Small machine builders, integrators and workshops buy drive parts online to index turntables, feed conveyors and turn light robot joints. They need slow, strong, repeatable rotation from the two-phase driver that they already own, at a middle price and without a servo. The product is a stepper motor with a planetary gearbox, sold as one unit that bolts on and runs.

It travels by parcel. A dented shaft, a lost key or a torn lead comes back as a return. It runs indoors among dust and light splashes, in any position, and nobody will regrease it.

The output must fit NEMA 23 brackets (38.1 mm pilot, four 5 mm holes on a 47.14 mm square) and 14 mm coupling bores with a 5 mm keyway, on 34 mm of shaft. Some buyers add an encoder, which needs 15 mm of plain 8 mm shaft at the rear. The lead, at least 450 mm long, ends in a keyed four-way plug.

The maker is a drive-technology firm with machining, gear cutting, winding and assembly. Its suppliers cover castings, forgings, sintered parts, pressings, extrusions, plastics, printed parts, welding, heat treatment and finishes.

| Target | Value |
|---|---|
| Volume | 10,000 a year |
| Output torque | 25 N·m rated, 40 N·m peak |
| Speed at rated torque | 20 rpm (120°/s) |
| Reduction, motor step | 50:1, 1.8° |
| Supply | 24 V, some users 36 V; 2.8 A a phase; 14 W at standstill |
| Backlash | 25 arcmin at most |
| Shaft load | 320 N radial at mid-shaft, 100 N axial |
| Length over all, as shipped | 185 mm at most |
| Section | 57 mm square; lead exit within 40 mm of the axis |
| Mass | 2.0 kg at most |
| Protection | gearbox IP54, motor IP40 |
| Ambient | 0 to 40 °C |

The designer's answer:

**What the output shaft asks of everything behind it**

1. **Motor duty.** At 92% efficiency, 25 N·m needs 25 / (50 × 0.92) = 0.54 N·m from the motor at 20 × 50 = 1,000 rpm. The 40 N·m peak needs 0.87 N·m. One full step moves the output 1.8 / 50 = 0.036°.

**Getting 50:1 into a 57 mm square**

2. **Two stages.** One stage with a 12-tooth sun needs a ring of 49 × 12 = 588 teeth, which is 235 mm across at module 0.4. Two stages of 10 and 5 fit.
3. **The 5:1 stage goes last.** Its 27-tooth sun meets 40-tooth planets. With the stages swapped, a 12-tooth sun would carry the output load, with about 1.4 times the contact stress at equal width.
4. **One ring for both.** A 108-tooth ring suits 12/48 exactly. The 27/40 set adds up to 107 teeth, so its planets meet the ring at 17.5° instead of 20°. One broach then cuts both stages. The tooth roots, 43.9 mm across, lie inside the 45 mm end registers, so the broach passes straight through.
5. **Three planets a stage.** The input planets are 19.7 mm over their tips and sit 20.8 mm apart. Four would sit 17.0 mm apart and collide. In the output stage (27 + 108) / 4 isn't a whole number, so four evenly spaced planets wouldn't mesh.
6. **Backlash.** Each tooth is thinned by 0.015 mm and each needle cage has 0.015 mm of play. The output stage gives 0.045 / 13.4 rad and the input stage 0.045 / 12 / 5 rad, together 14 arcmin.

**Holding the planets at both ends**

7. **Pins in a plate and a cheek.** At 40 N·m each output pin carries 40 / (3 × 0.0134) = 995 N. A pin held at one end would tilt its planet, so a cheek is screwed to three posts on each carrier. The 6 mm pin then sees 498 N × (8.4 − 3.25) mm / 21.2 mm³ = 121 MPa. Ledges in the seats shut the pins in.
8. **Seat accuracy.** Three pins must enter two pieces, so every seat axis lies within a 0.012 mm zone. That is close to the limit of reaming, and each piece is gauged.

**Carrying the customer's pulley**

9. **Two bearings in the output flange.** Their centres are 12.8 mm apart. A 320 N load 18.5 mm in front of the mounting face puts 320 × 34.3 / 12.8 = 858 N on the front 6002 and 538 N on the 6804. A 6002 bears about 2.8 kN at rest. A picked shim behind the circlip preloads the pair with 150 N, more than the 100 N axial load.
10. **Shaft and carrier in one piece.** 42CrMo4 is forged, because turning a 14 mm shaft from 41 mm bar would cut away 88% of the section. The keyed section sees about 84 MPa of nominal torsion at 40 N·m.
11. **Case.** The steel ring is also the barrel, clamped between two 6061-T6 flanges. Steel flanges would add about 43 cm³ × 5.1 g/cm³ = 0.22 kg. M3 screws and dowels sit in the ring's wall, with at least 1.35 mm of steel on both sides behind the chamfers. If the front joint slips, two 3 mm dowels take 40 N·m at 25.5 mm, or 111 MPa in shear.

**A motor with a 0.1 mm air gap**

12. **Hybrid stepper.** Two 50-tooth cores, half a pitch apart with a magnet between them, give 1.8° directly. Eight stator poles carry six teeth each, spaced 7° against the rotor's 7.2° to keep detent torque low. Four coils of 30 turns make a phase of 0.9 ohm, so heat at standstill is 2 × 2.8² × 0.9 = 14 W.
13. **Bearings lined up by the stator bore.** Tie screws in clearance holes can't centre a 0.1 mm gap. Each cap has a 35.17 mm spigot in the 35.2 mm bore, turned in one holding with its bearing seat.
14. **First sun pressed into the motor shaft.** A clamp sleeve would let users swap motors, but it adds a joint and an access hole to seal. The unit is sold whole, so the sun has a 4.03 mm shank in a 4 mm bore. The motor can't be swapped without its sun.

**Grease, leads and the parcel**

15. **Sealing.** Bearing seals, an 8 × 12 × 3 lip seal on the motor shaft and sealant on both spigots keep grease in and dust out.
16. **Lead.** The PVC cable enters a hood. Three ribs press it onto a rubber pad, and a cable tie behind them takes a tug. Its cores are soldered to a small board that also takes the two ends of each phase.
17. **Shaft cap.** A soft sleeve covers shaft and key in transport.

**Making, at 10,000 a year**

- Stator and rotor sheets (M400-50A): progressive dies. That is 66 + 52 sheets a motor, or 1.18 million a year. Interlocks hold each stack.
- Motor caps (A380): die-cast with 1° and 2° draft, and 0.4 mm of stock where they are turned.
- Hood and insulators (PA6-GF30), shaft cap (LDPE): injection-moulded.
- Suns and planets (16MnCr5): turned, hobbed, case-hardened, ground on their fits.
- Ring (42CrMo4): turned from tube, broached, teeth hardened; registers ground afterwards.
- Output shaft (42CrMo4): forged, turned, milled, hardened and tempered, ground.
- First carrier and cheeks (42CrMo4): turned; pin seats reamed in one setting.
- Planet washers (16MnCr5) and thrust washers (phosphor bronze): stamped; the planet washers are also hardened and ground.
- Tie screws (23MnB4): headed and thread-rolled. Board (FR4): etched and routed. Cable pad (EPDM): die-cut.
- Flanges: sawn from square bar, turned, drilled, anodised.
- Motor shaft and spacers (stainless 303): turned; the shaft is ground.
- Bought: bearings, needle cages, pins, magnet, wire, seal, key, circlip, shim, wave washer, all other screws, dowels, cable, cable tie, plug.

**Assembly and service**

1. Stack the stator, fit the insulators, wind the coils, solder the board and then the cable to it.
2. Press both cores to the shaft's hub with the magnet between them; grind them. Add the front spacer and bearing.
3. Press in the first sun with the shaft's bare rear end on the anvil. The force, estimated at up to 3.8 kN, then misses the bearings. Add the rear spacer and bearing.
4. Build the motor on its rear cap, close it with the tie screws, then fit the cable pad, cable tie and hood.
5. Press the 6804 onto the output shaft and the second sun into the first carrier. Then fill both carriers in the open, where every washer can be seen.
6. Put the output carrier into the warmed flange; press in the 6002; pick the shim; fit the circlip.
7. Add ring, grease, first carrier and input flange, then the motor with four M4 screws.
8. Fit key, cap and plug.

The gearbox is greased once. How long that lasts isn't shown: the hours wanted must be asked of the buyer, then run with the shaft level, up and down. Four screws release the motor.

**Check against the brief**

- 40 N·m peak: to be tested for gear endurance; the pins see 121 MPa and the keyed shaft 84 MPa.
- 25 N·m at 20 rpm: missed on 24 V, with an estimated 18 N·m. On 36 V the estimate is 27 N·m, to be tested. The coils need about 20 turns of thicker wire, which 24 V fills faster, for about 18 × 30 / 20 = 27 N·m. As that leaves only 57 × 20 / 30 = 38 N·m at standstill, the stack must also grow from 33 to 39 mm, for about 38 × 39 / 33 = 45 N·m; both are to be tested.
- 50:1, 1.8°: met, (1 + 108 / 12) × (1 + 108 / 27) = 50 and 360 / (4 × 50) = 1.8°. 2.8 A: to be tested. 14 W: missed once warm. The coils give 14 W when cold and more when warm; the new winding must stay below 14 / (2 × 2.8²) = 0.89 ohm a phase when warm. Measure resistance and inductance on samples.
- Backlash: 14 arcmin nominal, about 16 with tolerances; to be tested.
- Shaft load: met, 858 N on the front bearing, and 970 N with the longer flange and shaft, of the 2.8 kN it bears; 100 N axial stays under the 150 N preload.
- Length: met, 168 mm with the cap, and 178.5 mm with the longer stack, flange and shaft, of 185 mm. Section: met, 57 mm; the hood reaches 36.3 mm from the axis, of 40 mm.
- Mass: to be tested. The rated figure is 1.55 kg, my estimate of the pieces 1.75 kg. The longer stack, flange and shaft add an estimated 0.15 kg, which makes 1.9 kg; weigh the first units.
- Interfaces: met by the 38.07 mm pilot, 5 mm holes on 47.14 mm, 5 mm key and 15 mm of 8 mm rear shaft. Missed by the output shaft: only 29.5 of the 34 mm takes a 14 mm bore; the rest is the 15 mm bearing journal. Output flange and shaft must each grow by 4.5 mm, so that the journal ends at the mounting face; with the longer stack this makes 168 + 4.5 + 6 = 178.5 mm over all, and it puts 320 × 38.8 / 12.8 = 970 N on the front bearing. Lead: met, 500 mm against 450 mm; tug to be tested.
- IP54, IP40 and 0 to 40 °C: to be tested.
- Middle price: not shown; parts, tooling and labour must be costed before release.
- Parcel: to be drop-tested. The rear shaft is bare and needs its own cap, for which 185 − 178.5 = 6.5 mm is left.

Weak spots, all still open:

- A stalled motor gives 1.23 × 50 × 0.92 = 57 N·m, above the gearbox's peak. Pins then see 171 MPa and teeth an estimated 570 MPa. Axes that home against a stop or can jam need the driver set to 1.9 A. The new winding and stack still give 45 N·m, so the data sheet and label must state a current limit.
- The motor bearings may be up to an estimated 0.09 mm out of line, against a 0.1 mm gap. The spigots need a closer fit in the stator bore, and the smallest gap must be worked out.
- The second sun's fit can come out loose. A floor 0.7 mm in front of it keeps it in its spline, but it would rub there, so it needs retaining compound.
- The gears don't lock when power is off. An arm or a raised load would then drop and could hurt someone, so the data sheet and a label on the motor must demand a spring-applied brake on the driven side of every such axis, strong enough for its load.

The model that follows still lacks the new winding, the longer stack, flange and shaft, the closer spigots, the second sun's compound, the rear shaft's cap and the label. Sums that don't name these changes hold for the model as it stands. I won't release it for any buyer without all of them.

design.py (build123d, millimetres) builds the pieces and their assembly, and ends with product, the parts list, where each made piece names the folder of its shop programs. Its other words: bodies: what moves as one, the first standing still; joins: how the copies of a body hold; joints: a tree, each at 0 in the pose drawn; flexible: thin and springy; couples: gears, screws, belts and cables; cables: drawn only; order: each copy with the way it comes from, and how far; show: about six seconds of the product at work; stands: false if it is held, hung or bolted down; mounted: what a wall, door or bench holds; in_place: wound, tied or threaded where it sits; yearly: how many are made in a year; spec: the ratings, loads, sizes and flows of such a product; drives: what moves each axis; tools: tool points with their payload; tolerances: datums, sizes and fits that matter, by piece. Part 1 of 2:

FILE: design.py
"""NEMA 23 hybrid stepper, 1.8 deg, 2.8 A, with a two-stage 50:1 planetary gearbox.

Round pieces are built about their own z, which points from the output shaft toward the motor.
Stations are measured along that axis from the output mounting face.
"""
from functools import cache
from math import acos, atan2, cos, degrees, pi, radians, sin, tan

from build123d import *


# ---- Frame: both square faces are NEMA 23
frame = 57
bolt_square, bolt_d = 47.14, 5
pilot_d = 38.1
lead_in, edge_break = 0.5, 0.3
press, light_press, slip = 0.02, 0.01, 0.03  # interference and clearance of the fits, on diameter
ream_stock = 0.2
wall_draft, core_draft = 1, 2
tap_drill = {2.5: 2.05, 3: 2.5, 4: 3.3, 5: 4.2}
drill_point = 140

# ---- Gearbox case
corner_d, corner_break = 76, 0.5
out_flange_t, out_pilot_h = 9.5, 2
housing_d, housing_l = 57, 47
in_flange_t = 5.5
spigot_d, out_spigot_h, in_spigot_h = 45, 3, 2.2
spigot_bore, bearing_boss_d, rib_d = 41, 38, 29.5
screw_circle, screw_angle = 51, 22.5
case_screw, case_hole, case_cbore = 3, 3.4, 6  # M3
front_screw_l, rear_screw_l, case_cbore_h = 12, 8, 3.4
case_thread_l, case_drill_l = 7.5, 10
dowel_d, dowel_l, dowel_hole_l, dowel_drill_l = 3, 8, 4.5, 5.5
front_dowel_angles, rear_dowel_angles = (157.5, 337.5), (67.5, 247.5)
motor_screw, motor_screw_l = 4, 10
register_h, motor_shaft_hole = 1.8, 9.5
seal_d, seal_w, seal_press, lip_bite = 12, 3, 0.1, 0.1  # lip seal G 8 x 12 x 3

# ---- Output shaft: 14 h7 with a DIN 6885 A key
shaft_d, shaft_l = 14, 34
key_w, key_l, key_depth, key_from_tip = 5, 25, 3, 3
end_thread, end_thread_l, end_drill_l = 5, 10, 14
journal_d, out_bearing_d, out_bearing_w = 15, 32, 9  # 6002-2RS in front
back_journal_d, back_bearing_w, journal_press = 20, 7, 0.005  # 6804-2RS behind; both journals k5
journal_start, bearing_proud, preload_room = -4.5, 1.5, 0.3
shim_d, shim_t = 21, 0.5  # DIN 988
groove_d, groove_w, circlip_t = 14.3, 1.1, 1  # DIN 471 15 x 1
collar_d, collar_h = 23, 0.4

# ---- Gears: one ring serves both stages, (1 + 108 / 12) x (1 + 108 / 27) = 50
module, pressure_angle, planets = 0.4, 20, 3
ring_z, ring_shift, ring_bore = 108, -0.4, 42.2  # its tips are cut back to clear the planets' root fillets
sun1_z, planet1_z, shift1 = 12, 48, 0.4  # input stage; the sun takes the shift, the planet its opposite
sun2_z, planet2_z, shift2 = 27, 40, -0.07  # output stage, likewise; its planets meet the ring at 17.5 deg
thinning, cage_play = 0.015, 0.015  # of each tooth and in each needle cage: 14 arcmin of backlash at the output
planet1_w, pin1_d, pin1_l, cage1_d, washer1_d = 7, 4, 13.8, 7, 10
planet2_w, pin2_d, pin2_l, cage2_d, washer2_d = 13, 6, 19.8, 10, 13
washer_t, washer_play, end_play = 0.3, 0.1, 0.05
sun1_w, shank_d, shank_l, sun1_seat_l, sun1_drill_l = 8, 4, 9, 9.5, 10.5  # a ground shank, pressed into the motor shaft
shank_press = 0.03  # a drive fit: the shank stays tight in the warm stainless shaft
# The second sun's teeth run on as a spline, cut down to its major diameter and pressed on that into a broached hole; the flanks carry the torque
sun2_w, spline2_d, spline2_bore, spline2_l = 17, 10.8, 9.9, 3.7
relief_w, relief_h = 1, 0.15  # at ground shoulders
ring_overrun = 0.5  # ring teeth stand this far past the planets

# ---- Carriers: a plate with three posts and a cheek screwed to them hold each pin at both ends
carrier_t, cheek_t, cheek_bore = 4, 3.2, 13
carrier1_d, slot1_w, post1_r, post1_spread = 39, 20.6, 15.4, (0,)  # one screw a post
carrier2_d, slot2_w, post2_r, post2_spread = 41, 18, 16.3, (-13, 13)  # two screws a post
pin_seat_l, pin_ledge, pin_edge = 3.5, 0.3, 0.2  # both seats end on a ledge, which shuts the pin in
pin_position = 0.012  # zone for the axis of each seat, so that any cheek goes on any carrier
sun_room_d, sun_room_h = 14, 0.3  # clears the second sun; its floor keeps that sun in its spline
cheek_screw, cheek_screw_l, cheek_head_d, cheek_sink = 3, 8, 6.72, 0.1  # ISO 10642
post_thread_l, post_drill_l = 6, 7.5
thrust_d, thrust_t, thrust_proud, carrier_float = 18, 1.5, 0.3, 0.2  # a thrust washer lies sunk in each cheek

# ---- Motor case
body = 56.6
front_cap_l, stack_l, rear_cap_l = 11, 33, 12
motor_flange_t, motor_flange_r = 5, 3
motor_pilot_h, front_shaft_l = 1.6, 8.6
flat_half, ledge_at, recess_at, recess_r = 18.9, 26.4, 19.8, 3.5
tie_at, tie_d, tie_l, tie_hole = (16, 24), 3, 52.5, 3.3
tie_cbore, tie_cbore_h = 5.8, 2.6
tie_shank_d, tie_thread_l, tie_head_d, tie_head_h, tie_socket, tie_socket_h = 2.68, 13, 5.4, 2.4, 2, 1.4
notch_w, notch_h, notch_from = 6, 3, 22
rear_edge_r = 0.25
cast_stock, cast_r = 0.4, 0.7  # stock on the faces that are turned, inside corners
cavity_flat, cavity_r, front_cavity_h, rear_cavity_h = 25.4, 4, 7.5, 8.5
cap_spigot_h, cap_spigot_wall, cap_boss_wall = 1, 2, 2.2
spigot_position = 0.02  # to the cap's bearing seat: the spigots in the stator's bore set the bearings in line
cap_shaft_hole, cap_relief_d, cap_relief_h = 9, 16, 0.5
window_w, window_h, hood_drill_l = 13, 9, 6.5

# ---- Stator: eight poles of six teeth
sheet_t = 0.5
poles, pole_w, gaps_per_pole = 8, 5.5, 5
yoke_flat, shoe_back, slot_mouth, slot_r = 24.6, 19.8, 1.9, 1.2
gap_w, gap_depth = 1.4, 0.9
stator_pitch = 7  # a little under the rotor's, which keeps the detent torque low
lock_d, lock_h, stator_lock_r, rotor_lock_r = 1.5, 0.2, 27, 11  # half-sheared interlocks
liner_t, liner_gap, liner_l, liner_draft = 0.85, 0.05, 16.3, 0.5
plate_t, plate_bore, former_flat, former_h = 0.9, 36.8, 24.9, 5.6
tab_at, tab_t, tab_w = 19.4, 1, 7
fin_w, fin_from = 2.2, 23.2
pillar_l, pillar_w = 3, 2
post_d, post_hole, post_head_d, post_head_h, post_r, post_angles = 1.4, 1.5, 2.6, 0.6, 24.3, (22.5, 157.5)
coil_from, coil_to, coil_t, coil_window = 21.1, 23.4, 4, 7.8  # 30 turns of 0.53 mm
board_t, board_bore, board_from = 1, 37.4, 15
tongue_w, tongue_top = 11, 28.1  # stands out past the insulator's wall into the lead window
lead_pitch, lead_pad_y, coil_pad_r = 2.4, 26.5, 20.3  # the cable's pads lie on the tongue, the coils' pads between two coils

# ---- Rotor: two cores of 50 teeth, half a pitch apart
rotor_d, rotor_teeth, air_gap = 35, 50, 0.1
core_l, magnet_d, magnet_bore, magnet_t = 13, 33, 10, 3
hub_d, centre_d = 9.9, 2  # the shaft's hub centres the magnet and stops both cores
clock_d = 2.5  # holes for the pins of the press
core_seat_band = (-0.001, 0.005)  # r5 in the cores' H7 bores
motor_shaft_d, rear_shaft_l = 8, 15
motor_bearing_d, motor_bearing_w, bearing_play, motor_bearing_press = 22, 7, 0.01, 0.002  # 608-ZZ C3 on j5 seats
spacer_d, spacer_bore, spacer_l, spacer_edge = 11, 8.1, 4, 0.3
wave_d, wave_bore, wave_t, wave_room, wave_free, wave_bite = 21.5, 16, 0.2, 1, 1.6, 0.3  # 19 N as fitted

# ---- Cable hood, cable and shaft cap
hood_at, hood_front, hood_knee, hood_chamfer = 109.5, -7.5, 3.5, 3.5
hood_half, hood_top_half, hood_side_h, hood_h, hood_wall = 16, 8, 3.5, 8, 1.5
hood_collar_r, hood_collar_l, hood_edge_r = 4.8, 2.5, 0.4
hood_screw, hood_screw_l, hood_screw_y, hood_hole, hood_cbore, hood_floor = 2.5, 6, 12, 2.9, 5.5, 2.6
cable_d = 6
clamp_w, clamp_l, clamp_bite, clamp_draft, clamp_pitch, clamp_ribs, tunnel_wall = 0.9, 5, 1, 5, 2.1, 3, 1.3  # ribs in the hood's tunnel
pad_t, pad_w, pad_l, pad_r, pad_squeeze = 1, 5.5, 6.5, 0.5, 0.25  # floor of the tunnel: holds the jacket off the stack's cut edges
strap_room_l, strap_room_w, strap_room_h = 2.8, 5, 0.7  # in the hood's roof, over the cable tie
strap_w, strap_t, strap_bore, strap_head, jacket_tail = 2.5, 0.9, 5, 3.5, 0.8  # cable tie behind the tunnel
core_d, wire_d, plug_pitch = 1.4, 0.6, 3.96
cap_d, cap_wall, cap_end, cap_draft, cap_grip_l, cap_grip = 16.4, 0.9, 1, 0.5, 3, 0.3
ridge_w, ridge_top, ridge_r, cap_edge_r = 7.6, 10.4, 1.3, 0.5
cap_lip_d, cap_lip_t, cap_flare_l = 19, 0.5, 1.5

# ---- Worked out
axis_height, swing_d = frame / 2, 1.42 * frame
ratio1, ratio2 = 1 + ring_z / sun1_z, 1 + ring_z / sun2_z
orbit1, orbit2 = module * (sun1_z + planet1_z) / 2, module * (sun2_z + planet2_z) / 2
planet_angles = [360 * k / planets for k in range(planets)]
pole_angles = [360 * k / poles for k in range(poles)]
quarters = (0, 90, 180, 270)
tooth_pitch = 360 / rotor_teeth
stator_bore = rotor_d + 2 * air_gap
stator_sheets, core_sheets = round(stack_l / sheet_t), round(core_l / sheet_t)
planet1_bore, planet2_bore = cage1_d + cage_play, cage2_d + cage_play
post1_h, post2_h = (w + 2 * (washer_t + end_play) for w in (planet1_w, planet2_w))
cheek_seat_l = pin2_l - pin_seat_l - post2_h + end_play
thrust_seat_d, thrust_sunk = thrust_d + 2 * washer_play, thrust_t - thrust_proud
cap_l = shaft_l + journal_start + cap_end

# Stations
in_flange_at = out_flange_t + housing_l
motor_at = in_flange_at + in_flange_t
cheek1_at = in_flange_at - carrier_float - thrust_proud - cheek_t
carrier1_face = cheek1_at - post1_h
carrier1_at = carrier1_face - carrier_t
cheek2_at = carrier1_at - carrier_float - thrust_proud - cheek_t
carrier2_face = cheek2_at - post2_h
carrier2_at = carrier2_face - carrier_t
planet1_at, planet2_at = (face + washer_t + end_play for face in (carrier1_face, carrier2_face))
collar_at = carrier2_at - collar_h
rib_at, rib_end = out_bearing_w - bearing_proud, collar_at - back_bearing_w
shim_at = -bearing_proud - shim_t
key_at = -shaft_l + key_from_tip + key_l / 2
ring_span = (planet2_at - ring_overrun - out_flange_t, planet1_at + planet1_w + ring_overrun - out_flange_t)
seal_at = motor_at - register_h - seal_w
stack_at = motor_at + front_cap_l
rear_cap_at = stack_at + stack_l
motor_end = rear_cap_at + rear_cap_l
core_inset = (stack_l - 2 * core_l - magnet_t) / 2
core_at = stack_at + core_inset
magnet_at = core_at + core_l
core_end = rear_cap_at - core_inset
motor_shaft_at = motor_at - front_shaft_l
motor_shaft_l = motor_end + rear_shaft_l - motor_shaft_at
seat_mouth = spacer_l - core_inset  # depth of a motor bearing below its cap's rim
front_seat = front_cap_l - seat_mouth - motor_bearing_w
rear_seat = seat_mouth + motor_bearing_w + wave_room
board_at = rear_cap_at + former_h
hood_base = axis_height + body / 2
tunnel_end = rear_cap_at - hood_at
cable_h = pad_t - pad_squeeze + cable_d / 2  # the cable's axis above the stack


def polar(r, angle):
    return r * cos(radians(angle)), r * sin(radians(angle))


def turned(point, angle):
    c, s = polar(1, angle)
    return point[0] * c - point[1] * s, point[0] * s + point[1] * c


bolt_points = [turned((bolt_square / 2, bolt_square / 2), a) for a in quarters]
case_points = [polar(screw_circle / 2, screw_angle + a) for a in quarters]
front_dowels, rear_dowels = ([polar(screw_circle / 2, a) for a in angles] for angles in (front_dowel_angles, rear_dowel_angles))
tie_points = [turned(tie_at, a) for a in quarters]
stator_locks = [polar(stator_lock_r, 45 + a) for a in quarters]
rotor_locks = [polar(rotor_lock_r, 45 + a) for a in quarters]
# A quarter pitch off a tooth: two cores that face each other with these holes in line are half a pitch apart
clock_points = [polar(rotor_lock_r, a - tooth_pitch / 4) for a in (0, 180)]
post1_screws, post2_screws = ([polar(r, a + 180 / planets + s) for a in planet_angles for s in spread] for r, spread in ((post1_r, post1_spread), (post2_r, post2_spread)))
lead_pads = [((k - 1.5) * lead_pitch, lead_pad_y) for k in range(4)]
post_points = [polar(post_r, a) for a in post_angles]
coil_pad_angles = [a + 180 / poles for a in pole_angles[:4]]
coil_pads = [polar(coil_pad_r, a) for a in coil_pad_angles]


# ---------------------------------------------------------------- sketches
def chamfered(corners):
    """Corners (diameter, z) or (diameter, z, chamfer) of a closed half section, with the chamfers cut in."""
    out = []
    for before, corner, after in zip(corners[-1:] + corners[:-1], corners, corners[1:] + corners[:1]):
        here = Vector(corner[0] / 2, corner[1])
        if len(corner) == 2:
            out.append(corner)
            continue
        for other in (before, after):
            p = here + (Vector(other[0] / 2, other[1]) - here).normalized() * corner[2]
            out.append((2 * p.X, p.Y))
    return out


def half_section(*corners):
    with BuildSketch(Plane.XZ) as section:
        Polygon(*[(d / 2, z) for d, z in chamfered(list(corners))], align=None)
    return section.sketch


def point_depth(d):
    return d / 2 / tan(radians(drill_point / 2))


def blind_hole(d, depth, drill_d, drill_depth, mouth=edge_break):
    """A chamfered hole, tapped or reamed, that runs from z = 0 toward +z and ends in the drill's point."""
    with BuildPart() as hole:
        revolve(half_section((0, 0), (d + 2 * mouth, 0), (d, mouth), (d, depth), (drill_d, depth), (drill_d, drill_depth), (0, drill_depth + point_depth(drill_d))), Axis.Z)
    return hole.part


def rounded(corners, plane=Plane.XY):
    """A polygon of corners (x, y) or (x, y, radius)."""
    with BuildSketch(plane) as outline:
        Polygon(*[c[:2] for c in corners], align=None)
        for r in sorted({c[2] for c in corners if len(c) == 3}):
            wanted = [Vector(c[:2]) for c in corners if c[2:] == (r,)]
            fillet([v for v in outline.vertices() if any((Vector(v) - w).length < 1e-5 for w in wanted)], r)
    return outline.sketch


def drafted(outline, height, angle):
    """A sketch parallel to XY, extruded up or down and narrowed on the way by the draft angle."""
    with BuildPart() as prism:
        extrude(outline, abs(height), dir=(0, 0, height))
        base = Plane((0, 0, outline.vertices()[0].Z), z_dir=(0, 0, height))
        draft([f for f in prism.faces() if abs(f.normal_at().Z) < 0.5], base, angle)
    return prism.part


def gear_circles(teeth, shift=0.0, internal=False):
    """Inner and outer radius of the teeth."""
    pitch = module * (teeth / 2 + shift)
    return (pitch - module, pitch + 1.25 * module) if internal else (pitch - 1.25 * module, pitch + module)


def half_angle(teeth, shift, internal, r):
    """Half the angle that an involute tooth, or a ring gear's gap, spans at radius r."""
    alpha, pitch = radians(pressure_angle), module * teeth / 2
    thickness = module * (pi / 2 + 2 * shift * tan(alpha)) + (thinning if internal else -thinning)
    roll = acos(min(1, pitch * cos(alpha) / r))
    return degrees(thickness / (2 * pitch) + tan(alpha) - alpha - tan(roll) + roll)


def flank(teeth, shift, internal, count=5):
    """(radius, half angle) along a flank, over the depth at which the teeth work."""
    middle = module * (teeth / 2 + shift)
    start = max(middle - module, module * teeth / 2 * cos(radians(pressure_angle)))
    radii = [start + (middle + module - start) * (k / (count - 1)) ** 1.5 for k in range(count)]
    return [(r, half_angle(teeth, shift, internal, r)) for r in radii]


def gear_outline(teeth, shift=0.0, internal=False, plane=Plane.XY):
    """An involute gear with round roots and a tooth on +x; internal: the opening of a ring gear, with a gap on +x."""
    inner, outer = gear_circles(teeth, shift, internal)
    side, step, low = flank(teeth, shift, internal), 360 / teeth, module * (teeth / 2 + shift - 1)
    foot, (high, head), edges = side[0][1], side[-1], []
    for a in (k * step for k in range(teeth)):
        for way in (-1, 1):
            edges.append(Edge.make_spline([Vector(polar(r, a + way * t)) for r, t in side]))
            if side[0][0] > low + 1e-6:
                edges.append(Edge.make_line(polar(low, a + way * foot), polar(side[0][0], a + way * foot)))
        edges.append(Edge.make_three_point_arc(polar(high, a - head), polar(outer, a), polar(high, a + head)))
        edges.append(Edge.make_three_point_arc(polar(low, a + foot), polar(inner, a + step / 2), polar(low, a + step - foot)))
    return plane * Face(Wire(edges))


def spline_hole():
    """What the broach cuts: the second sun's own outline, out to the major diameter."""
    with BuildSketch() as outline:
        add(gear_outline(sun2_z, shift2), rotation=180 / sun2_z)
        Circle(spline2_d / 2, mode=Mode.INTERSECT)
    return outline.sketch


def pin_seat(d, depth):
    """Drilled through and reamed to a ledge; it runs from z = 0 toward +z."""
    seat_d, drill_d, through = d - light_press, d - 2 * pin_ledge, carrier_t + collar_h
    with BuildPart() as hole:
        revolve(half_section((0, 0), (seat_d + 2 * pin_edge, 0), (seat_d, pin_edge), (seat_d, depth), (drill_d, depth), (drill_d, through), (0, through)), Axis.Z)
    return hole.part


def flange_outline():
    with BuildSketch() as outline:
        Rectangle(frame, frame)
    return outline.sketch


def body_corners():
    """The motor's section: four flats between stepped, hollow corners that clear the mounting screws."""
    eighth = [(body / 2, flat_half, 1.2), (ledge_at, flat_half, 0.3), (ledge_at, recess_at, 0.5)]
    quarter = eighth + [(recess_at, recess_at, recess_r)] + [(y, x, r) for x, y, r in eighth[::-1]]
    return [(*turned(c, a), c[2]) for a in quarters for c in quarter]


def octagon(flat, r, plane=Plane.XY):
    return rounded([(*polar(flat / cos(pi / poles), a + 180 / poles), r) for a in pole_angles], plane)


def slot_side(inset=0.0):
    """Three corners of the winding slot that lies on +x: at the shoe, at the pole's root and on the slot's middle."""
    half = 180 / poles
    v, u = pole_w / 2 + inset, yoke_flat - inset
    shoe = (shoe_back + inset - v * sin(radians(half))) / cos(radians(half))
    return turned((shoe, v), -half), turned((u, v), -half), (u / cos(radians(half)), 0)


def mirrored(side):
    """A corner list below the x axis, closed by its mirror image."""
    return side + [(c[0], -c[1], *c[2:]) for c in side[::-1] if abs(c[1]) > 1e-9]


def slot_corners():
    shoe, root, middle = slot_side()
    return mirrored([(stator_bore / 2 - 1, -slot_mouth / 2), (shoe_back, -slot_mouth / 2, 0.3), (*shoe, slot_r), (*root, slot_r), (*middle, slot_r)])


def liner_corners():
    return mirrored([(*c, slot_r) for c in slot_side(liner_gap)])


def liner_room_corners():
    """Inside of a slot liner, open at the mouth, with the fin that parts the two coils."""
    shoe, root, middle = slot_side(liner_gap + liner_t)
    mouth, fin_root = slot_mouth / 2 + liner_gap, middle[0] - fin_w / 2 * tan(pi / poles)
    return mirrored([(stator_bore / 2, -mouth, 0.3), (shoe[0], -mouth, 0.3), (*shoe, 0.5), (*root, 0.5), (fin_root, -fin_w / 2, 0.3), (fin_from, -fin_w / 2, 0.8)])


slot_angles = [a + 180 / poles for a in pole_angles]
stator_gap_angles = [a + (k - (gaps_per_pole - 1) / 2) * stator_pitch for a in pole_angles for k in range(gaps_per_pole)]


# ---------------------------------------------------------------- gearbox
def out_flange_section():
    spigot_end, seat_d = out_flange_t + out_spigot_h, out_bearing_d - press  # N7: the seats stay tight in the warm aluminium
    return [(seat_d, -out_pilot_h, lead_in), (pilot_d - slip, -out_pilot_h, lead_in), (pilot_d - slip, 0), (corner_d, 0, corner_break),
            (corner_d, out_flange_t, corner_break), (spigot_d - slip, out_flange_t), (spigot_d - slip, spigot_end, lead_in), (bearing_boss_d, spigot_end),
            (bearing_boss_d, collar_at, lead_in), (seat_d, collar_at, lead_in), (seat_d, rib_end), (rib_d, rib_end), (rib_d, rib_at), (seat_d, rib_at)]


def make_output_flange():
    dowel_hole = blind_hole(dowel_d + slip, dowel_hole_l, dowel_d - ream_stock, dowel_drill_l)
    with BuildPart() as flange:
        revolve(half_section(*out_flange_section()), Axis.Z)
        extrude(flange_outline(), frame, both=True, mode=Mode.INTERSECT)
        with Locations(Plane.YX):
            with Locations([p[::-1] for p in case_points]):
                CounterBoreHole(case_hole / 2, case_cbore / 2, case_cbore_h)
        with Locations(bolt_points):
            Hole(bolt_d / 2)
        with Locations([Location((*p, out_flange_t), (180, 0, 0)) for p in front_dowels]):
            add(dowel_hole, mode=Mode.SUBTRACT)
    return flange.part


def housing_section():
    """The ring lies between two ground registers, each of which ends in a relief."""
    (start, end), relief_d = ring_span, spigot_d + 2 * relief_h
    return [(spigot_d, 0, lead_in), (housing_d, 0, edge_break), (housing_d, housing_l, edge_break), (spigot_d, housing_l, lead_in),
            (spigot_d, end + relief_w), (relief_d, end + relief_w), (relief_d, end), (ring_bore, end, edge_break),
            (ring_bore, start, edge_break), (relief_d, start), (relief_d, start - relief_w), (spigot_d, start - relief_w)]


def make_ring_housing():
    tapped = blind_hole(case_screw, case_thread_l, tap_drill[case_screw], case_drill_l)
    reamed = blind_hole(dowel_d - press, dowel_l / 2, dowel_d - ream_stock, dowel_drill_l)
    with BuildPart() as housing:
        revolve(half_section(*housing_section()), Axis.Z)
        # The teeth run right through, from register to register
        extrude(gear_outline(ring_z, ring_shift, True), housing_l, dir=(0, 0, 1), mode=Mode.SUBTRACT)
        for z, flip, dowels in ((0, 0, front_dowels), (housing_l, 180, rear_dowels)):
            for hole, points in ((tapped, case_points), (reamed, dowels)):
                with Locations([Location((*p, z), (flip, 0, 0)) for p in points]):
                    add(hole, mode=Mode.SUBTRACT)
    return housing.part


def in_flange_section():
    register, ledge = in_flange_t - register_h, seal_at - in_flange_at
    return [(motor_shaft_hole, 0), (spigot_bore, 0), (spigot_bore, -in_spigot_h), (spigot_d - slip, -in_spigot_h, lead_in),
            (spigot_d - slip, 0), (corner_d, 0), (corner_d, in_flange_t), (pilot_d, in_flange_t, lead_in),
            (pilot_d, register), (seal_d, register, edge_break), (seal_d, ledge), (motor_shaft_hole, ledge)]


def make_input_flange():
    with BuildPart() as flange:
        revolve(half_section(*in_flange_section()), Axis.Z)
        extrude(flange_outline(), frame, both=True, mode=Mode.INTERSECT)
        with Locations(Plane.XY.offset(in_flange_t)):
            with Locations(case_points):
                CounterBoreHole(case_hole / 2, case_cbore / 2, case_cbore_h)
            with Locations(bolt_points):
                CounterSinkHole(motor_screw / 2, motor_screw / 2 + edge_break, counter_sink_angle=90)
        with Locations([Location((*p, 0), (180, 0, 0)) for p in rear_dowels]):
            CounterSinkHole((dowel_d + slip) / 2, (dowel_d + slip) / 2 + edge_break, counter_sink_angle=90)
    return flange.part


def carrier(section, face, post_h, slot_w, orbit, pin_d, screws):
    """A turned blank with three slots for the planets, which leave the plate and its posts."""
    tapped = blind_hole(cheek_screw, post_thread_l, tap_drill[cheek_screw], post_drill_l)
    seat = pin_seat(pin_d, pin_seat_l)
    with BuildPart() as cage:
        revolve(half_section(*section), Axis.Z)
        with BuildSketch(Plane.XY.offset(face)):
            with PolarLocations(frame / 4, planets):
                Rectangle(frame / 2, slot_w)
        extrude(amount=post_h, mode=Mode.SUBTRACT)
        for hole, z, points in ((seat, face, [polar(orbit, a) for a in planet_angles]), (tapped, face + post_h, screws)):
            with Locations([Location((*p, z), (180, 0, 0)) for p in points]):
                add(hole, mode=Mode.SUBTRACT)
    return cage.part


def out_shaft_section():
    groove, step, sun_floor = shim_at - groove_w, rib_at + preload_room, carrier2_face - sun_room_h
    seat_d, back_d = journal_d + journal_press, back_journal_d + journal_press
    return [(0, -shaft_l), (shaft_d, -shaft_l, lead_in), (shaft_d, journal_start), (seat_d, journal_start, edge_break),
            (seat_d, groove), (groove_d, groove), (groove_d, shim_at), (seat_d, shim_at),
            (seat_d, step), (back_d, step, lead_in), (back_d, collar_at), (collar_d, collar_at), (collar_d, carrier2_at),
            (carrier2_d, carrier2_at, edge_break), (carrier2_d, cheek2_at, edge_break), (sun_room_d, cheek2_at), (sun_room_d, sun_floor), (0, sun_floor)]


key_floor = Plane((-shaft_d / 2 + key_depth, 0, key_at), x_dir=(0, 0, 1), z_dir=(-1, 0, 0))


def make_output_shaft():
    end_hole = blind_hole(end_thread, end_thread_l, tap_drill[end_thread], end_drill_l, lead_in)
    with BuildPart() as shaft:
        add(carrier(out_shaft_section(), carrier2_face, post2_h, slot2_w, orbit2, pin2_d, post2_screws))
        with Locations((0, 0, -shaft_l)):
            add(end_hole, mode=Mode.SUBTRACT)
        with BuildSketch(key_floor):
            SlotOverall(key_l, key_w)
        extrude(amount=key_w, mode=Mode.SUBTRACT)
    return shaft.part


def carrier1_section():
    top = carrier_t + post1_h
    return [(spline2_bore, 0, edge_break), (carrier1_d, 0, edge_break), (carrier1_d, top, edge_break), (spline2_bore, top)]


def make_first_carrier():
    with BuildPart() as cage:
        add(carrier(carrier1_section(), carrier_t, post1_h, slot1_w, orbit1, pin1_d, post1_screws))
        extrude(spline_hole(), carrier_t, dir=(0, 0, 1), mode=Mode.SUBTRACT)
    return cage.part


def cheek_section(outer_d):
    floor = cheek_t - thrust_sunk
    return [(cheek_bore, 0), (outer_d, 0, edge_break), (outer_d, cheek_t, edge_break), (thrust_seat_d, cheek_t, pin_edge), (thrust_seat_d, floor), (cheek_bore, floor)]


def cheek(outer_d, orbit, pin_d, screws):
    """Lies on the posts at z = 0, located by the pins."""
    seat = pin_seat(pin_d, cheek_seat_l)
    with BuildPart() as plate:
        revolve(half_section(*cheek_section(outer_d)), Axis.Z)
        with PolarLocations(orbit, planets):
            add(seat, mode=Mode.SUBTRACT)
        with Locations([(*p, cheek_t) for p in screws]):
            CounterSinkHole(case_hole / 2, cheek_head_d / 2 + cheek_sink, counter_sink_angle=90)
    return plate.part


def make_input_cheek():
    return cheek(carrier1_d, orbit1, pin1_d, post1_screws)


def make_output_cheek():
    return cheek(carrier2_d, orbit2, pin2_d, post2_screws)


def sun(teeth, shift, width, seat_d, seat_l):
    """Full teeth on -z of the shoulder, chamfered to slide into mesh; the ground seat on +z."""
    tip_d, neck_d = 2 * gear_circles(teeth, shift)[1], round(seat_d - 2 * relief_h, 1)
    with BuildPart() as gear:
        extrude(gear_outline(teeth, shift, plane=Plane.XY.offset(-width)), width + seat_l, dir=(0, 0, 1))
        revolve(half_section((0, -width), (tip_d - 2 * edge_break, -width), (tip_d + 2, edge_break + 1 - width), (tip_d + 2, 0),
                             (neck_d, 0), (neck_d, relief_w), (seat_d, relief_w), (seat_d, seat_l, edge_break), (0, seat_l)), Axis.Z, mode=Mode.INTERSECT)
    return gear.part


def make_first_sun():
    return sun(sun1_z, shift1, sun1_w, shank_d + shank_press, shank_l)


def make_second_sun():
    return sun(sun2_z, shift2, sun2_w, spline2_d + press, spline2_l)


def planet(teeth, shift, width, bore):
    with BuildPart() as gear:
        extrude(gear_outline(teeth, shift), width, dir=(0, 0, 1))
        Hole(bore / 2)
        chamfer([e for e in gear.edges().filter_by(GeomType.CIRCLE) if abs(e.radius - bore / 2) < 1e-6], edge_break)
    return gear.part


def make_input_planet():
    return planet(planet1_z, -shift1, planet1_w, planet1_bore)


def make_output_planet():
    return planet(planet2_z, -shift2, planet2_w, planet2_bore)


def ring(bore, outer, length, edge=0.0):
    cut = (edge,) if edge else ()
    with BuildPart() as part:
        revolve(half_section((bore, 0, *cut), (outer, 0, *cut), (outer, length, *cut), (bore, length, *cut)), Axis.Z)
    return part.part


def make_input_washer():
    return ring(pin1_d + washer_play, washer1_d, washer_t)


def make_output_washer():
    return ring(pin2_d + washer_play, washer2_d, washer_t)


def make_thrust_washer():
    return ring(cheek_bore, thrust_d, thrust_t)


def make_shaft_cap():
    """Closed end at z = 0, mouth toward +z; the ridge lies on -x, over the key."""
    grip_end = cap_end + cap_grip_l
    mouth = Plane.XY.offset(cap_l)
    with BuildPart() as cap:
        with BuildSketch(mouth, mode=Mode.PRIVATE) as outline:
            Circle(cap_d / 2)
            with Locations((-ridge_top / 2, 0)):
                RectangleRounded(ridge_top, ridge_w, ridge_r)
            fillet([v for v in outline.vertices() if abs(Vector(v).length - cap_d / 2) < 1e-6 and v.X < 0], cap_edge_r)
        add(drafted(outline.sketch, -cap_l, cap_draft))
        fillet(cap.faces().sort_by(Axis.Z)[0].edges(), cap_edge_r)
        # The mouth flares into a lip to pull on
        revolve(half_section((0, cap_l - cap_flare_l), (cap_d - cap_wall / 2, cap_l - cap_flare_l), (cap_lip_d, cap_l - cap_lip_t), (cap_lip_d, cap_l), (0, cap_l)), Axis.Z)
        with BuildSketch(mouth):
            with Locations((-(ridge_top - cap_wall) / 2, 0)):
                RectangleRounded(ridge_top - cap_wall, ridge_w - 2 * cap_wall, ridge_r - cap_wall)
        extrude(amount=cap_end - cap_l, taper=cap_draft, mode=Mode.SUBTRACT)
        revolve(half_section((0, cap_end), (shaft_d - cap_grip, cap_end), (shaft_d - cap_grip, grip_end), (cap_d - 2 * cap_wall, cap_l), (0, cap_l)), Axis.Z, mode=Mode.SUBTRACT)
    return cap.part


# ---------------------------------------------------------------- motor
def hollow_out(rim, way, depth, seat_floor, end):
    """What the die forms inside an end cap whose rim lies at z = rim and whose floor lies toward way: room for the windings, spigot ring, bearing boss and cored seat."""
    lean = 2 * tan(radians(core_draft))
    top, floor, mouth, cast_floor = rim - way * cap_spigot_h, rim + way * depth, rim + way * seat_mouth, seat_floor - way * cast_stock
    ring_out, ring_in, ring_h = stator_bore + 2 * cast_stock, stator_bore - 2 * cap_spigot_wall, depth + cap_spigot_h
    boss_out, cored, relief = motor_bearing_d + 2 * cap_boss_wall, motor_bearing_d - 2 * cast_stock, seat_floor + way * cap_relief_h
    with BuildPart() as room:
        add(drafted(octagon(cavity_flat, cavity_r, Plane.XY.offset(rim - way * cast_stock)), way * (depth + cast_stock), core_draft))
        revolve(half_section((ring_out, top), (ring_out + lean * ring_h, floor), (ring_in - lean * ring_h, floor), (ring_in, top)), Axis.Z, mode=Mode.SUBTRACT)
        revolve(half_section((0, mouth), (boss_out, mouth), (boss_out + lean * abs(floor - mouth), floor), (0, floor)), Axis.Z, mode=Mode.SUBTRACT)
        fillet(room.edges().filter_by_position(Axis.Z, floor - 0.01, floor + 0.01), cast_r)
        revolve(half_section((0, mouth), (cored, mouth), (cored - lean * abs(cast_floor - mouth), cast_floor, cast_stock), (cap_relief_d + 1, cast_floor), (cap_relief_d, relief),
                             (cap_shaft_hole + lean * abs(end - relief), relief), (cap_shaft_hole, end), (0, end)), Axis.Z)
    with BuildPart() as crown:
        revolve(half_section((ring_out, top), (ring_out + lean * (cap_spigot_h - cast_stock), rim - way * cast_stock), (ring_in - lean * (cap_spigot_h - cast_stock), rim - way * cast_stock), (ring_in, top)), Axis.Z)
    return room.part, crown.part


def rim_cut(rim, way):
    """The turned spigot, which enters the stator's bore, and the rim face."""
    spigot, top = stator_bore - slip, rim - way * cap_spigot_h
    return [(spigot - 2 * edge_break, top), (spigot, top + way * edge_break), (spigot, rim), (swing_d, rim), (swing_d, top)]


def seat_cut(mouth, floor):
    """The outer ring slides in its seat, so that the wave washer can preload both bearings."""
    way, seat_d = 1 if floor > mouth else -1, motor_bearing_d + bearing_play
    return [(seat_d + 2 * lead_in, mouth), (seat_d, mouth + way * lead_in), (seat_d, floor), (cap_relief_d, floor), (cap_relief_d, mouth)]


pilot_cut = [(pilot_d - slip - 2 * edge_break, -motor_pilot_h), (pilot_d - slip, edge_break - motor_pilot_h), (pilot_d - slip, 0), (swing_d, 0), (swing_d, -motor_pilot_h)]


def front_cap_casting():
    room, crown = hollow_out(front_cap_l, -1, front_cavity_h, front_seat, -motor_pilot_h)
    cast_pilot = pilot_d + 2 * cast_stock
    with BuildSketch(Plane.XY.offset(notch_h)) as flange:
        RectangleRounded(frame, frame, motor_flange_r)
    with BuildPart() as cap:
        add(drafted(flange.sketch, -notch_h - cast_stock, wall_draft))
        add(drafted(flange.sketch, motor_flange_t - notch_h, wall_draft))
        add(drafted(rounded(body_corners(), Plane.XY.offset(motor_flange_t)), front_cap_l + cast_stock - motor_flange_t, wall_draft))
        revolve(half_section((0, -motor_pilot_h), (cast_pilot, -motor_pilot_h), (cast_pilot + 0.2, 0), (0, 0)), Axis.Z)
        add(room, mode=Mode.SUBTRACT)
        add(crown)
        # Notches take the tips of the tie screws
        with BuildSketch(Plane.XY.offset(-cast_stock)):
            with PolarLocations(0, 4), Locations((tie_at[0], notch_from + notch_w)):
                SlotCenterToCenter(notch_w, notch_w, rotation=90)
        extrude(amount=notch_h + cast_stock, taper=core_draft, mode=Mode.SUBTRACT)
    return cap.part


def make_front_cap():
    with BuildPart() as cap:
        add(front_cap_casting())
        for cut in (pilot_cut, rim_cut(front_cap_l, -1), seat_cut(front_cap_l - seat_mouth, front_seat)):
            revolve(half_section(*cut), Axis.Z, mode=Mode.SUBTRACT)
        with Locations(bolt_points):
            Hole(bolt_d / 2)
        with Locations(tie_points):
            Hole(tie_d / 2)
    return cap.part


def rear_cap_outside():
    with BuildPart() as cap:
        add(drafted(rounded(body_corners(), Plane.XY.offset(-cast_stock)), rear_cap_l + cast_stock, wall_draft))
        fillet(cap.faces().sort_by(Axis.Z)[-1].edges(), rear_edge_r)
    return cap.part


def rear_cap_casting():
    room, crown = hollow_out(0, 1, rear_cavity_h, rear_seat, rear_cap_l)
    with BuildPart() as cap:
        add(rear_cap_outside())
        add(room, mode=Mode.SUBTRACT)
        # The leads leave through a window in the top wall
        with BuildSketch(Plane.XY.offset(-cast_stock)):
            with Locations((0, body / 2 - 1)):
                Rectangle(window_w, 8)
        extrude(amount=window_h + cast_stock, taper=core_draft, mode=Mode.SUBTRACT)
        add(crown)
    return cap.part


hood_holes = [(x, body / 2, hood_at - rear_cap_at) for x in (-hood_screw_y, hood_screw_y)]


def make_rear_cap():
    with BuildPart() as cap:
        add(rear_cap_casting())
        for cut in (rim_cut(0, 1), seat_cut(seat_mouth, rear_seat)):
            revolve(half_section(*cut), Axis.Z, mode=Mode.SUBTRACT)
        with Locations([(*p, rear_cap_l) for p in tie_points]):
            CounterBoreHole(tie_hole / 2, tie_cbore / 2, tie_cbore_h)
        with Locations([Location(p, (-90, 0, 0)) for p in hood_holes]):
            Hole(hood_screw / 2, hood_drill_l)
    return cap.part


def stator_outline():
    with BuildSketch() as outline:
        add(rounded(body_corners()))
        Circle(stator_bore / 2, mode=Mode.SUBTRACT)
        with PolarLocations(0, poles, slot_angles[0]):
            add(rounded(slot_corners()), mode=Mode.SUBTRACT)
        with Locations([Location(polar(stator_bore / 2, a), a) for a in stator_gap_angles]):
            SlotOverall(2 * gap_depth, gap_w, mode=Mode.SUBTRACT)
        with Locations(tie_points):
            Circle(tie_hole / 2, mode=Mode.SUBTRACT)
    return outline.sketch


def lamination(outline, locks):
    """A sheet with half-sheared pegs, which lock into the pits of the next."""
    with BuildPart() as sheet:
        extrude(outline, sheet_t, dir=(0, 0, 1))
        for z, mode in ((sheet_t, Mode.ADD), (0, Mode.SUBTRACT)):
            with BuildSketch(Plane.XY.offset(z)):
                with Locations(locks):
                    Circle(lock_d / 2)
            extrude(amount=lock_h, mode=mode)
    return sheet.part


def end_sheet(outline, locks):
    """Parts one stack from the next in the die: holes in place of the pegs."""
    with BuildPart() as sheet:
        extrude(outline, sheet_t, dir=(0, 0, 1))
        with Locations(locks):
            Hole(lock_d / 2)
    return sheet.part


def make_stator_lamination():
    return lamination(stator_outline(), stator_locks)


def make_stator_end_sheet():
    return end_sheet(stator_outline(), stator_locks)


def rotor_outline():
    with BuildSketch() as outline:
        Circle(rotor_d / 2)
        with PolarLocations(rotor_d / 2, rotor_teeth, tooth_pitch / 2):
            SlotOverall(2 * gap_depth, gap_w, mode=Mode.SUBTRACT)
        Circle(motor_shaft_d / 2, mode=Mode.SUBTRACT)
        with Locations(clock_points):
            Circle(clock_d / 2, mode=Mode.SUBTRACT)
    return outline.sketch


def make_rotor_lamination():
    return lamination(rotor_outline(), rotor_locks)


def make_rotor_end_sheet():
    return end_sheet(rotor_outline(), rotor_locks)


def slot_liners():
    """The eight liners, still solid, hanging below z = 0."""
    liner = drafted(rounded(liner_corners()), -liner_l, liner_draft)
    with BuildPart() as liners:
        with PolarLocations(0, poles, slot_angles[0]):
            add(liner)
    return liners.part


@cache
def make_front_insulator():
    """Lies on the stack's end at z = 0."""
    with BuildPart() as room:
        inside = rounded(liner_room_corners())
        add(drafted(inside, -liner_l, liner_draft))
        extrude(inside, plate_t, dir=(0, 0, 1))
    with BuildPart() as former:
        extrude(octagon(former_flat, cavity_r), former_h, dir=(0, 0, 1), taper=liner_draft)
        add(drafted(octagon(yoke_flat - liner_gap - liner_t + 0.1, 1, Plane.XY.offset(former_h)), plate_t - former_h, liner_draft), mode=Mode.SUBTRACT)
        Hole(plate_bore / 2)
        add(slot_liners())
        with PolarLocations(0, poles, slot_angles[0]):
            add(room.part, mode=Mode.SUBTRACT)
        # Tabs keep the end turns off the rotor; pillars on the fins carry the board
        with BuildSketch(Plane.XY.offset(plate_t)):
            with PolarLocations(tab_at, poles):
                RectangleRounded(tab_t, tab_w, 0.3)
            with PolarLocations(fin_from + (pillar_l + fin_w - pillar_w) / 2, poles, slot_angles[0]):
                RectangleRounded(pillar_l, pillar_w, 0.7)
        extrude(amount=former_h - plate_t, taper=liner_draft)
    return former.part


def insulator_with_posts(post_h):
    with BuildPart() as former:
        add(make_front_insulator())
        with BuildSketch(Plane.XY.offset(former_h)):
            with Locations(post_points):
                Circle(post_d / 2)
        extrude(amount=post_h)
    return former.part


def make_rear_insulator():
    """Its two posts pass through the board and are heat-staked over it."""
    with BuildPart() as former:
        add(insulator_with_posts(board_t))
        with BuildSketch(Plane.XY.offset(former_h + board_t)):
            with Locations(post_points):
                Circle(post_head_d / 2)
        extrude(amount=post_head_h)
    return former.part


def board_corners():
    """Outer edge of the board, from its right end over the tongue to its left."""
    right = [(former_flat, former_flat * tan(radians(board_from))), *[(*polar(former_flat / cos(pi / poles), a), cavity_r) for a in slot_angles[:2]],
             (tongue_w / 2, former_flat, 1), (tongue_w / 2, tongue_top, 0.5)]
    return right + [(-c[0], *c[1:]) for c in right[::-1]]


def make_connection_board():
    with BuildPart() as board:
        with BuildSketch():
            add(rounded([(0, 0), *board_corners()]))
            Circle(board_bore / 2, mode=Mode.SUBTRACT)
            with Locations(post_points):
                Circle(post_hole / 2, mode=Mode.SUBTRACT)
        extrude(amount=board_t)
    return board.part


def motor_shaft_section():
    """Plain ends, the two bearing seats, the seats of the cores, and between them the hub."""
    d, bearing_seat, core_seat = motor_shaft_d, motor_shaft_d + motor_bearing_press, motor_shaft_d + press
    first, hub, last, reach = core_at - motor_shaft_at, magnet_at - motor_shaft_at, core_end - motor_shaft_at, spacer_l + motor_bearing_w
    return [(0, 0), (d, 0, lead_in), (d, first - reach - lead_in), (bearing_seat, first - reach), (bearing_seat, first - lead_in), (core_seat, first),
            (core_seat, hub), (hub_d, hub), (hub_d, hub + magnet_t), (core_seat, hub + magnet_t),
            (core_seat, last), (bearing_seat, last + lead_in), (bearing_seat, last + reach), (d, last + reach + lead_in), (d, motor_shaft_l, lead_in),
            (centre_d, motor_shaft_l), (0, motor_shaft_l - centre_d / 2)]


def make_motor_shaft():
    sun_seat = blind_hole(shank_d, sun1_seat_l, shank_d - ream_stock, sun1_drill_l)
    with BuildPart() as shaft:
        revolve(half_section(*motor_shaft_section()), Axis.Z)
        add(sun_seat, mode=Mode.SUBTRACT)
    return shaft.part


def make_rotor_spacer():
    return ring(spacer_bore, spacer_d, spacer_l, spacer_edge)


def make_tie_screw():
    """Headed and rolled to this stack's length; the shank points to -z."""
    thread_end = tie_thread_l - tie_l
    with BuildPart() as tie:
        revolve(half_section((0, -tie_l), (tie_d, -tie_l, edge_break), (tie_d, thread_end), (tie_shank_d, thread_end), (tie_shank_d, 0),
                             (tie_head_d, 0), (tie_head_d, tie_head_h, lead_in), (0, tie_head_h)), Axis.Z)
        with BuildSketch(Plane.XY.offset(tie_head_h)):
            RegularPolygon(tie_socket / 2, 6, major_radius=False)
        extrude(amount=-tie_socket_h, mode=Mode.SUBTRACT)
    return tie.part


def hood_shape(inset):
    """The hood's faceted block, smaller by inset; x along the motor, z up, origin between the screws."""
    shoulder = degrees(atan2(hood_h - hood_side_h, hood_half - hood_top_half))
    half, top = hood_half - inset, hood_h - inset
    knee, crown = hood_side_h - inset * tan(radians(45 - shoulder / 2)), hood_top_half - inset * tan(radians(shoulder / 2))
    side = [(half, 0), (half - knee * tan(radians(wall_draft)), knee), (crown, top)]
    front, rear = hood_front + inset, hood_knee + hood_chamfer - inset
    with BuildPart() as block:
        extrude(rounded(side + [(-y, z) for y, z in side[::-1]], Plane.YZ.offset(front)), rear - front, dir=(1, 0, 0))
        draft(block.faces().filter_by(Axis.X), Plane.XY, wall_draft)
        chamfer([e for e in block.faces().sort_by(Axis.X)[-1].edges() if e.center().Z > 0.01], hood_chamfer - inset / 2)
        fillet([e for e in block.edges() if e.center().Z > 0.01], hood_edge_r)
    return block.part


def arch(r, centre, x):
    """A round-topped opening or collar that stands on z = 0, with drafted legs."""
    with BuildSketch(Plane.YZ.offset(x)) as outline:
        with BuildLine():
            top = CenterArc((0, centre), r, 2 * wall_draft, 180 - 4 * wall_draft)
            foot = (top @ 0).X + (top @ 0).Y * tan(radians(2 * wall_draft))
            Polyline(top @ 1, (-foot, 0), (foot, 0), top @ 0)
        make_face()
    return outline.sketch


hood_screws = [(0, -hood_screw_y), (0, hood_screw_y)]


def hood_outside():
    nose = Plane((hood_front - hood_collar_l, 0, 0), z_dir=(cos(radians(core_draft)), 0, -sin(radians(core_draft))))
    with BuildPart() as collar:
        extrude(arch(hood_collar_r, cable_d / 2, hood_front + 0.5), hood_collar_l + 1, dir=(-1, 0, 0))
        split(bisect_by=nose, keep=Keep.TOP)
        fillet([e for e in collar.faces().sort_by(Axis.X)[0].edges() if e.center().Z > 0.1], 1)
    with BuildPart() as hood:
        add(hood_shape(0))
        add(collar.part)
        # The screws' pockets are round toward the crown and square toward the sides
        with BuildSketch(Plane.XY.offset(hood_floor)):
            with PolarLocations(hood_screw_y, 2, 90):
                add(rounded(mirrored([(-hood_cbore / 2, -hood_cbore / 2, hood_cbore / 2 - 0.1), (hood_cbore / 2, -hood_cbore / 2, 1)])))
        extrude(amount=hood_h, taper=-wall_draft, mode=Mode.SUBTRACT)
    return hood.part

def make_cable_hood():
    with BuildPart() as room:
        add(hood_shape(hood_wall))
        # Bosses for the screws, tied to the side walls, and the walls of the cable's tunnel
        with BuildSketch():
            with Locations([(0, 1.25 * y) for _, y in hood_screws]):
                SlotCenterToCenter(hood_screw_y / 2, hood_cbore + 2.4, rotation=90)
            with Locations((tunnel_end - hood_h * tan(radians(wall_draft)), 0)):
                Rectangle(cable_d, cable_d + 2 * tunnel_wall, align=(Align.MAX, Align.CENTER))
        extrude(amount=hood_h, taper=-wall_draft, mode=Mode.SUBTRACT)
    with BuildPart() as hood:
        add(hood_outside())
        add(room.part, mode=Mode.SUBTRACT)
        # A pocket in the roof clears the cable tie
        with BuildSketch(Plane.XY.offset(hood_h - hood_wall + strap_room_h)):
            with Locations((tunnel_end + strap_w / 2, 0)):
                RectangleRounded(strap_room_l, strap_room_w, 0.5)
        extrude(amount=-cable_d / 2, taper=-wall_draft, mode=Mode.SUBTRACT)
        extrude(arch(cable_d / 2, cable_h, tunnel_end + 0.5), tunnel_end - hood_front + hood_collar_l + 1, dir=(-1, 0, 0), mode=Mode.SUBTRACT)
        # Ribs across the tunnel bite into the cable's jacket and clamp it against the pad
        with BuildSketch(Plane.XY.offset(cable_h + cable_d / 2 - clamp_bite)):
            with Locations([(tunnel_end - clamp_w - k * clamp_pitch, 0) for k in range(clamp_ribs)]):
                Rectangle(clamp_w, clamp_l)
        extrude(amount=clamp_bite + 0.1, taper=-clamp_draft)
        with Locations(hood_screws):
            Hole(hood_hole / 2)
    return hood.part


def make_cable_pad():
    with BuildPart() as pad:
        with BuildSketch():
            RectangleRounded(pad_l, pad_w, pad_r)
        extrude(amount=pad_t)
    return pad.part


# ---------------------------------------------------------------- bought parts
def make_coil():
    """On the pole that lies on +x, centred on the stack."""
    inner = stack_l + 2 * plate_t
    with BuildPart() as coil:
        with BuildSketch(Plane.YZ.offset(coil_from)):
            RectangleRounded(coil_window + 2 * coil_t, inner + 2 * coil_t, coil_t + 0.2)
        extrude(amount=coil_to - coil_from)
        fillet([e for f in coil.faces().filter_by(Axis.X) for e in f.edges()], 0.8)
        with BuildSketch(Plane.YZ.offset(coil_from)):
            RectangleRounded(coil_window, inner, 0.2)
        extrude(amount=coil_to - coil_from, mode=Mode.SUBTRACT)
    return coil.part


def make_wave_washer():
    """Three waves, wave_free high before fitting; drawn wave_bite into the cap that they press on"""
    rise = (wave_room + wave_bite - wave_t) / 2
    rims = [Edge.make_spline([Vector(*polar(d / 2, a), rise * (1 - cos(radians(3 * a)))) for a in range(0, 360, 10)], periodic=True) for d in (wave_bore, wave_d)]
    with BuildPart() as washer:
        add(Solid.extrude(Face.make_surface_from_curves(*rims), (0, 0, wave_t)))
    return washer.part


def make_circlip():
    with BuildPart() as clip:
        with BuildSketch():
            with Locations((0, -0.5)):
                Circle(groove_d / 2 + 1.7)
            with Locations((-2.2, 8.7), (2.2, 8.7)):
                Circle(1.8)
                Circle(0.85, mode=Mode.SUBTRACT)
            Circle(groove_d / 2, mode=Mode.SUBTRACT)
            with Locations((0, groove_d / 2 + 2)):
                Rectangle(1.2, 6, mode=Mode.SUBTRACT)
        extrude(amount=circlip_t)
    return clip.part


def make_key():
    with BuildPart() as key:
        with BuildSketch(key_floor):
            SlotOverall(key_l, key_w)
        extrude(amount=key_w)
        chamfer(key.faces().sort_by(Axis.X)[0].edges(), edge_break)
    return key.part


def bearing(bore, outer, width, parting):
    """Inner and outer ring of a ball bearing with sunk seals; the row of balls is a band on the outer ring that runs in the inner one's groove"""
    low, high, groove = width / 2 - 1, width / 2 + 1, parting - 0.6
    with BuildPart() as inner_ring:
        revolve(half_section((bore, 0), (parting, 0), (parting, low), (groove, low), (groove, high), (parting, high), (parting, width), (bore, width)), Axis.Z)
    with BuildPart() as outer_ring:
        seal, low, high = parting + 0.6, low + slip / 2, high - slip / 2
        land, sunk = outer - width / 2, 0.3
        revolve(half_section((seal, sunk), (land, sunk), (land, 0), (outer, 0, edge_break), (outer, width, edge_break), (land, width), (land, width - sunk), (seal, width - sunk),
                             (seal, high), (groove + slip, high), (groove + slip, low), (seal, low)), Axis.Z)
    return inner_ring.part, outer_ring.part


def pin(d, length):
    with BuildPart() as part:
        revolve(half_section((0, 0), (d, 0, pin_edge), (d, length, pin_edge), (0, length)), Axis.Z)
    return part.part


def screw(d, length, head_d, head_h, socket=0.0):
    """Socket cap screw, or without a socket a cross-recessed pan head; the shank points to -z."""
    with BuildPart() as part:
        revolve(half_section((0, -length), (d, -length, 0.12 * d), (d, 0), (head_d, 0), (head_d, head_h), (0, head_h)), Axis.Z)
        fillet(part.faces().sort_by(Axis.Z)[-1].edges(), 0.1 * d if socket else 0.5 * head_h)
        with BuildSketch(Plane.XY.offset(head_h)):
            if socket:
                RegularPolygon(socket / 2, 6, major_radius=False)
            else:
                Rectangle(d, 0.25 * d)
                Rectangle(0.25 * d, d)
        extrude(amount=-0.55 * head_h, mode=Mode.SUBTRACT)
    return part.part


def countersunk_screw(d, length, head_d, socket):
    """The head's top lies on z = 0; the shank points to -z."""
    head_h = (head_d - d) / 2
    with BuildPart() as part:
        revolve(half_section((0, -length), (d, -length, 0.1 * d), (d, -head_h), (head_d, 0), (0, 0)), Axis.Z)
        with BuildSketch():
            RegularPolygon(socket / 2, 6, major_radius=False)
        extrude(amount=-0.7 * head_h, mode=Mode.SUBTRACT)
    return part.part


def make_shaft_seal():
    """Open toward the gears at z = 0; the lip is drawn lip_bite into the shaft, and the steel ring in the rim is left out"""
    outer, lip, wall = seal_d + seal_press, motor_shaft_d - 2 * lip_bite, 0.7
    heel, rim = motor_shaft_d + wall, outer - 2 * wall
    with BuildPart() as seal:
        revolve(half_section((rim, 0), (outer, 0, edge_break), (outer, seal_w), (heel, seal_w), (lip, wall), (lip, wall / 2),
                             (lip + 2 * wall, wall / 2), (heel + wall, seal_w - wall), (rim, seal_w - wall)), Axis.Z)
    return seal.part


def make_cable_tie():
    """Drawn tight into the jacket and cut off; its head is drawn as narrow as the band"""
    with BuildPart() as strap:
        with BuildSketch():
            Circle(strap_bore / 2 + strap_t)
            with Locations(((strap_bore + strap_head - strap_t) / 2, 0)):
                RectangleRounded(strap_head + strap_t, strap_head, 0.5)
            Circle(strap_bore / 2, mode=Mode.SUBTRACT)
        extrude(amount=strap_w)
    return strap.part


def make_plug():
    """Four-way plug of 3.96 mm pitch with a latch that keys it; the leads enter at x = 0."""
    with BuildPart() as plug:
        Box(13, 15.8, 6.5, align=(Align.MIN, Align.CENTER, Align.MIN))
        with Locations((4, 0, 6.5)):
            Box(9, 5, 2, align=(Align.MIN, Align.CENTER, Align.MIN))
        with BuildSketch(Plane.YZ.offset(13)):
            with Locations((0, 3)), GridLocations(plug_pitch, 0, 4, 1):
                Rectangle(1.5, 1.5)
        extrude(amount=-7, mode=Mode.SUBTRACT)
    return plug.part


# ---------------------------------------------------------------- assembly
axis = Location(Plane((0, 0, axis_height), x_dir=(0, 1, 0), z_dir=(1, 0, 0)))


def at(station, xy=(0, 0), turn=0, flip=False):
    """A place on or beside the axis; flipped pieces point toward the output."""
    return axis * Pos(*xy, station) * Rot(0, 0, turn) * Rot(0, 180 * flip, 0)


def spot(station, xy=(0, 0)):
    return [station, xy[0], axis_height + xy[1]]


def orbiting(station, orbit):
    return [at(station, polar(orbit, a), a) for a in planet_angles]


plug_at = (68, 62, 0)

if __name__ == "__main__":
    stator_sheet, rotor_sheet, rotor_end, coil = make_stator_lamination(), make_rotor_lamination(), make_rotor_end_sheet(), make_coil()
    spacer, thrust = make_rotor_spacer(), make_thrust_washer()
    planet1, planet2, washer1, washer2 = make_input_planet(), make_output_planet(), make_input_washer(), make_output_washer()
    pin1, pin2, dowel = pin(pin1_d, pin1_l), pin(pin2_d, pin2_l), pin(dowel_d, dowel_l)
    cage1, cage2 = ring(pin1_d + cage_play, planet1_bore, planet1_w, 0.2), ring(pin2_d + cage_play, planet2_bore, planet2_w, 0.2)
    out_inner, out_outer = bearing(journal_d, out_bearing_d, out_bearing_w, 20.4)
    back_inner, back_outer = bearing(back_journal_d, out_bearing_d, back_bearing_w, 23.8)
    motor_inner, motor_outer = bearing(motor_shaft_d, motor_bearing_d, motor_bearing_w, 12.5)
    front_screw, rear_screw = screw(case_screw, front_screw_l, 5.5, 3, 2.5), screw(case_screw, rear_screw_l, 5.5, 3, 2.5)
    mount_screw, tie_screw, cover_screw = screw(motor_screw, motor_screw_l, 7, 4, 3), make_tie_screw(), screw(hood_screw, hood_screw_l, 5, 2.1)
    post_screw = countersunk_screw(cheek_screw, cheek_screw_l, cheek_head_d, 2)
    motor_bearings = (motor_at + front_seat, core_end + spacer_l)
    assembly = Compound(children=[
        at(0) * make_output_flange(),  # Output flange-1
        at(out_flange_t) * make_ring_housing(),  # Ring housing-1
        at(in_flange_at) * make_input_flange(),  # Input flange-1
        *[at(z - dowel_l / 2, p) * dowel for z, points in ((out_flange_t, front_dowels), (in_flange_at, rear_dowels)) for p in points],  # Dowel
        *[at(case_cbore_h, p, flip=True) * front_screw for p in case_points],  # Front screw
        *[at(motor_at - case_cbore_h, p) * rear_screw for p in case_points],  # Rear screw
        at(-bearing_proud) * out_outer,  # Output bearing outer ring-1
        at(-bearing_proud) * out_inner,  # Output bearing inner ring-1
        at(rib_end) * back_outer,  # Carrier bearing outer ring-1
        at(rib_end) * back_inner,  # Carrier bearing inner ring-1
        at(0) * make_output_shaft(),  # Output shaft-1
        at(shim_at) * ring(journal_d + washer_play, shim_d, shim_t),  # Shim-1
        at(shim_at - circlip_t) * make_circlip(),  # Circlip-1
        at(0) * make_key(),  # Key-1
        at(-shaft_l - cap_end) * make_shaft_cap(),  # Shaft cap-1
        *[place * pin2 for place in orbiting(carrier2_face - pin_seat_l, orbit2)],  # Output pin
        *[place * washer2 for z in (carrier2_face, cheek2_at - washer_t) for place in orbiting(z, orbit2)],  # Output washer
        *[place * cage2 for place in orbiting(planet2_at, orbit2)],  # Output needle cage
        *[place * planet2 for place in orbiting(planet2_at, orbit2)],  # Output planet
        at(cheek2_at) * make_output_cheek(),  # Output cheek-1
        at(carrier1_at, turn=180 / sun2_z) * make_second_sun(),  # Second sun-1
        at(carrier1_at) * make_first_carrier(),  # First carrier-1
        *[place * pin1 for place in orbiting(carrier1_face - pin_seat_l, orbit1)],  # Input pin
        *[place * washer1 for z in (carrier1_face, cheek1_at - washer_t) for place in orbiting(z, orbit1)],  # Input washer
        *[place * cage1 for place in orbiting(planet1_at, orbit1)],  # Input needle cage
        *[place * planet1 for place in orbiting(planet1_at, orbit1)],  # Input planet
        at(cheek1_at) * make_input_cheek(),  # Input cheek-1
        *[at(z + cheek_t - cheek_sink, p) * post_screw for z, points in ((cheek2_at, post2_screws), (cheek1_at, post1_screws)) for p in points],  # Cheek screw
        *[at(z + cheek_t - thrust_sunk) * thrust for z in (cheek2_at, cheek1_at)],  # Thrust washer
        at(seal_at) * make_shaft_seal(),  # Shaft seal-1
        at(motor_shaft_at, turn=180 / sun1_z) * make_first_sun(),  # First sun-1
        at(motor_at) * make_front_cap(),  # Front cap-1
        *[at(motor_at + motor_flange_t, p) * mount_screw for p in bolt_points],  # Motor screw
        *[at(stack_at + k * sheet_t) * stator_sheet for k in range(stator_sheets - 1)],  # Stator lamination
        at(rear_cap_at - sheet_t) * make_stator_end_sheet(),  # Stator end sheet-1
        at(stack_at, flip=True) * make_front_insulator(),  # Front insulator-1
        at(rear_cap_at) * make_rear_insulator(),  # Rear insulator-1
        *[at(stack_at + stack_l / 2, turn=a) * coil for a in pole_angles],  # Coil
        at(board_at) * make_connection_board(),  # Connection board-1
        at(motor_shaft_at) * make_motor_shaft(),  # Motor shaft-1
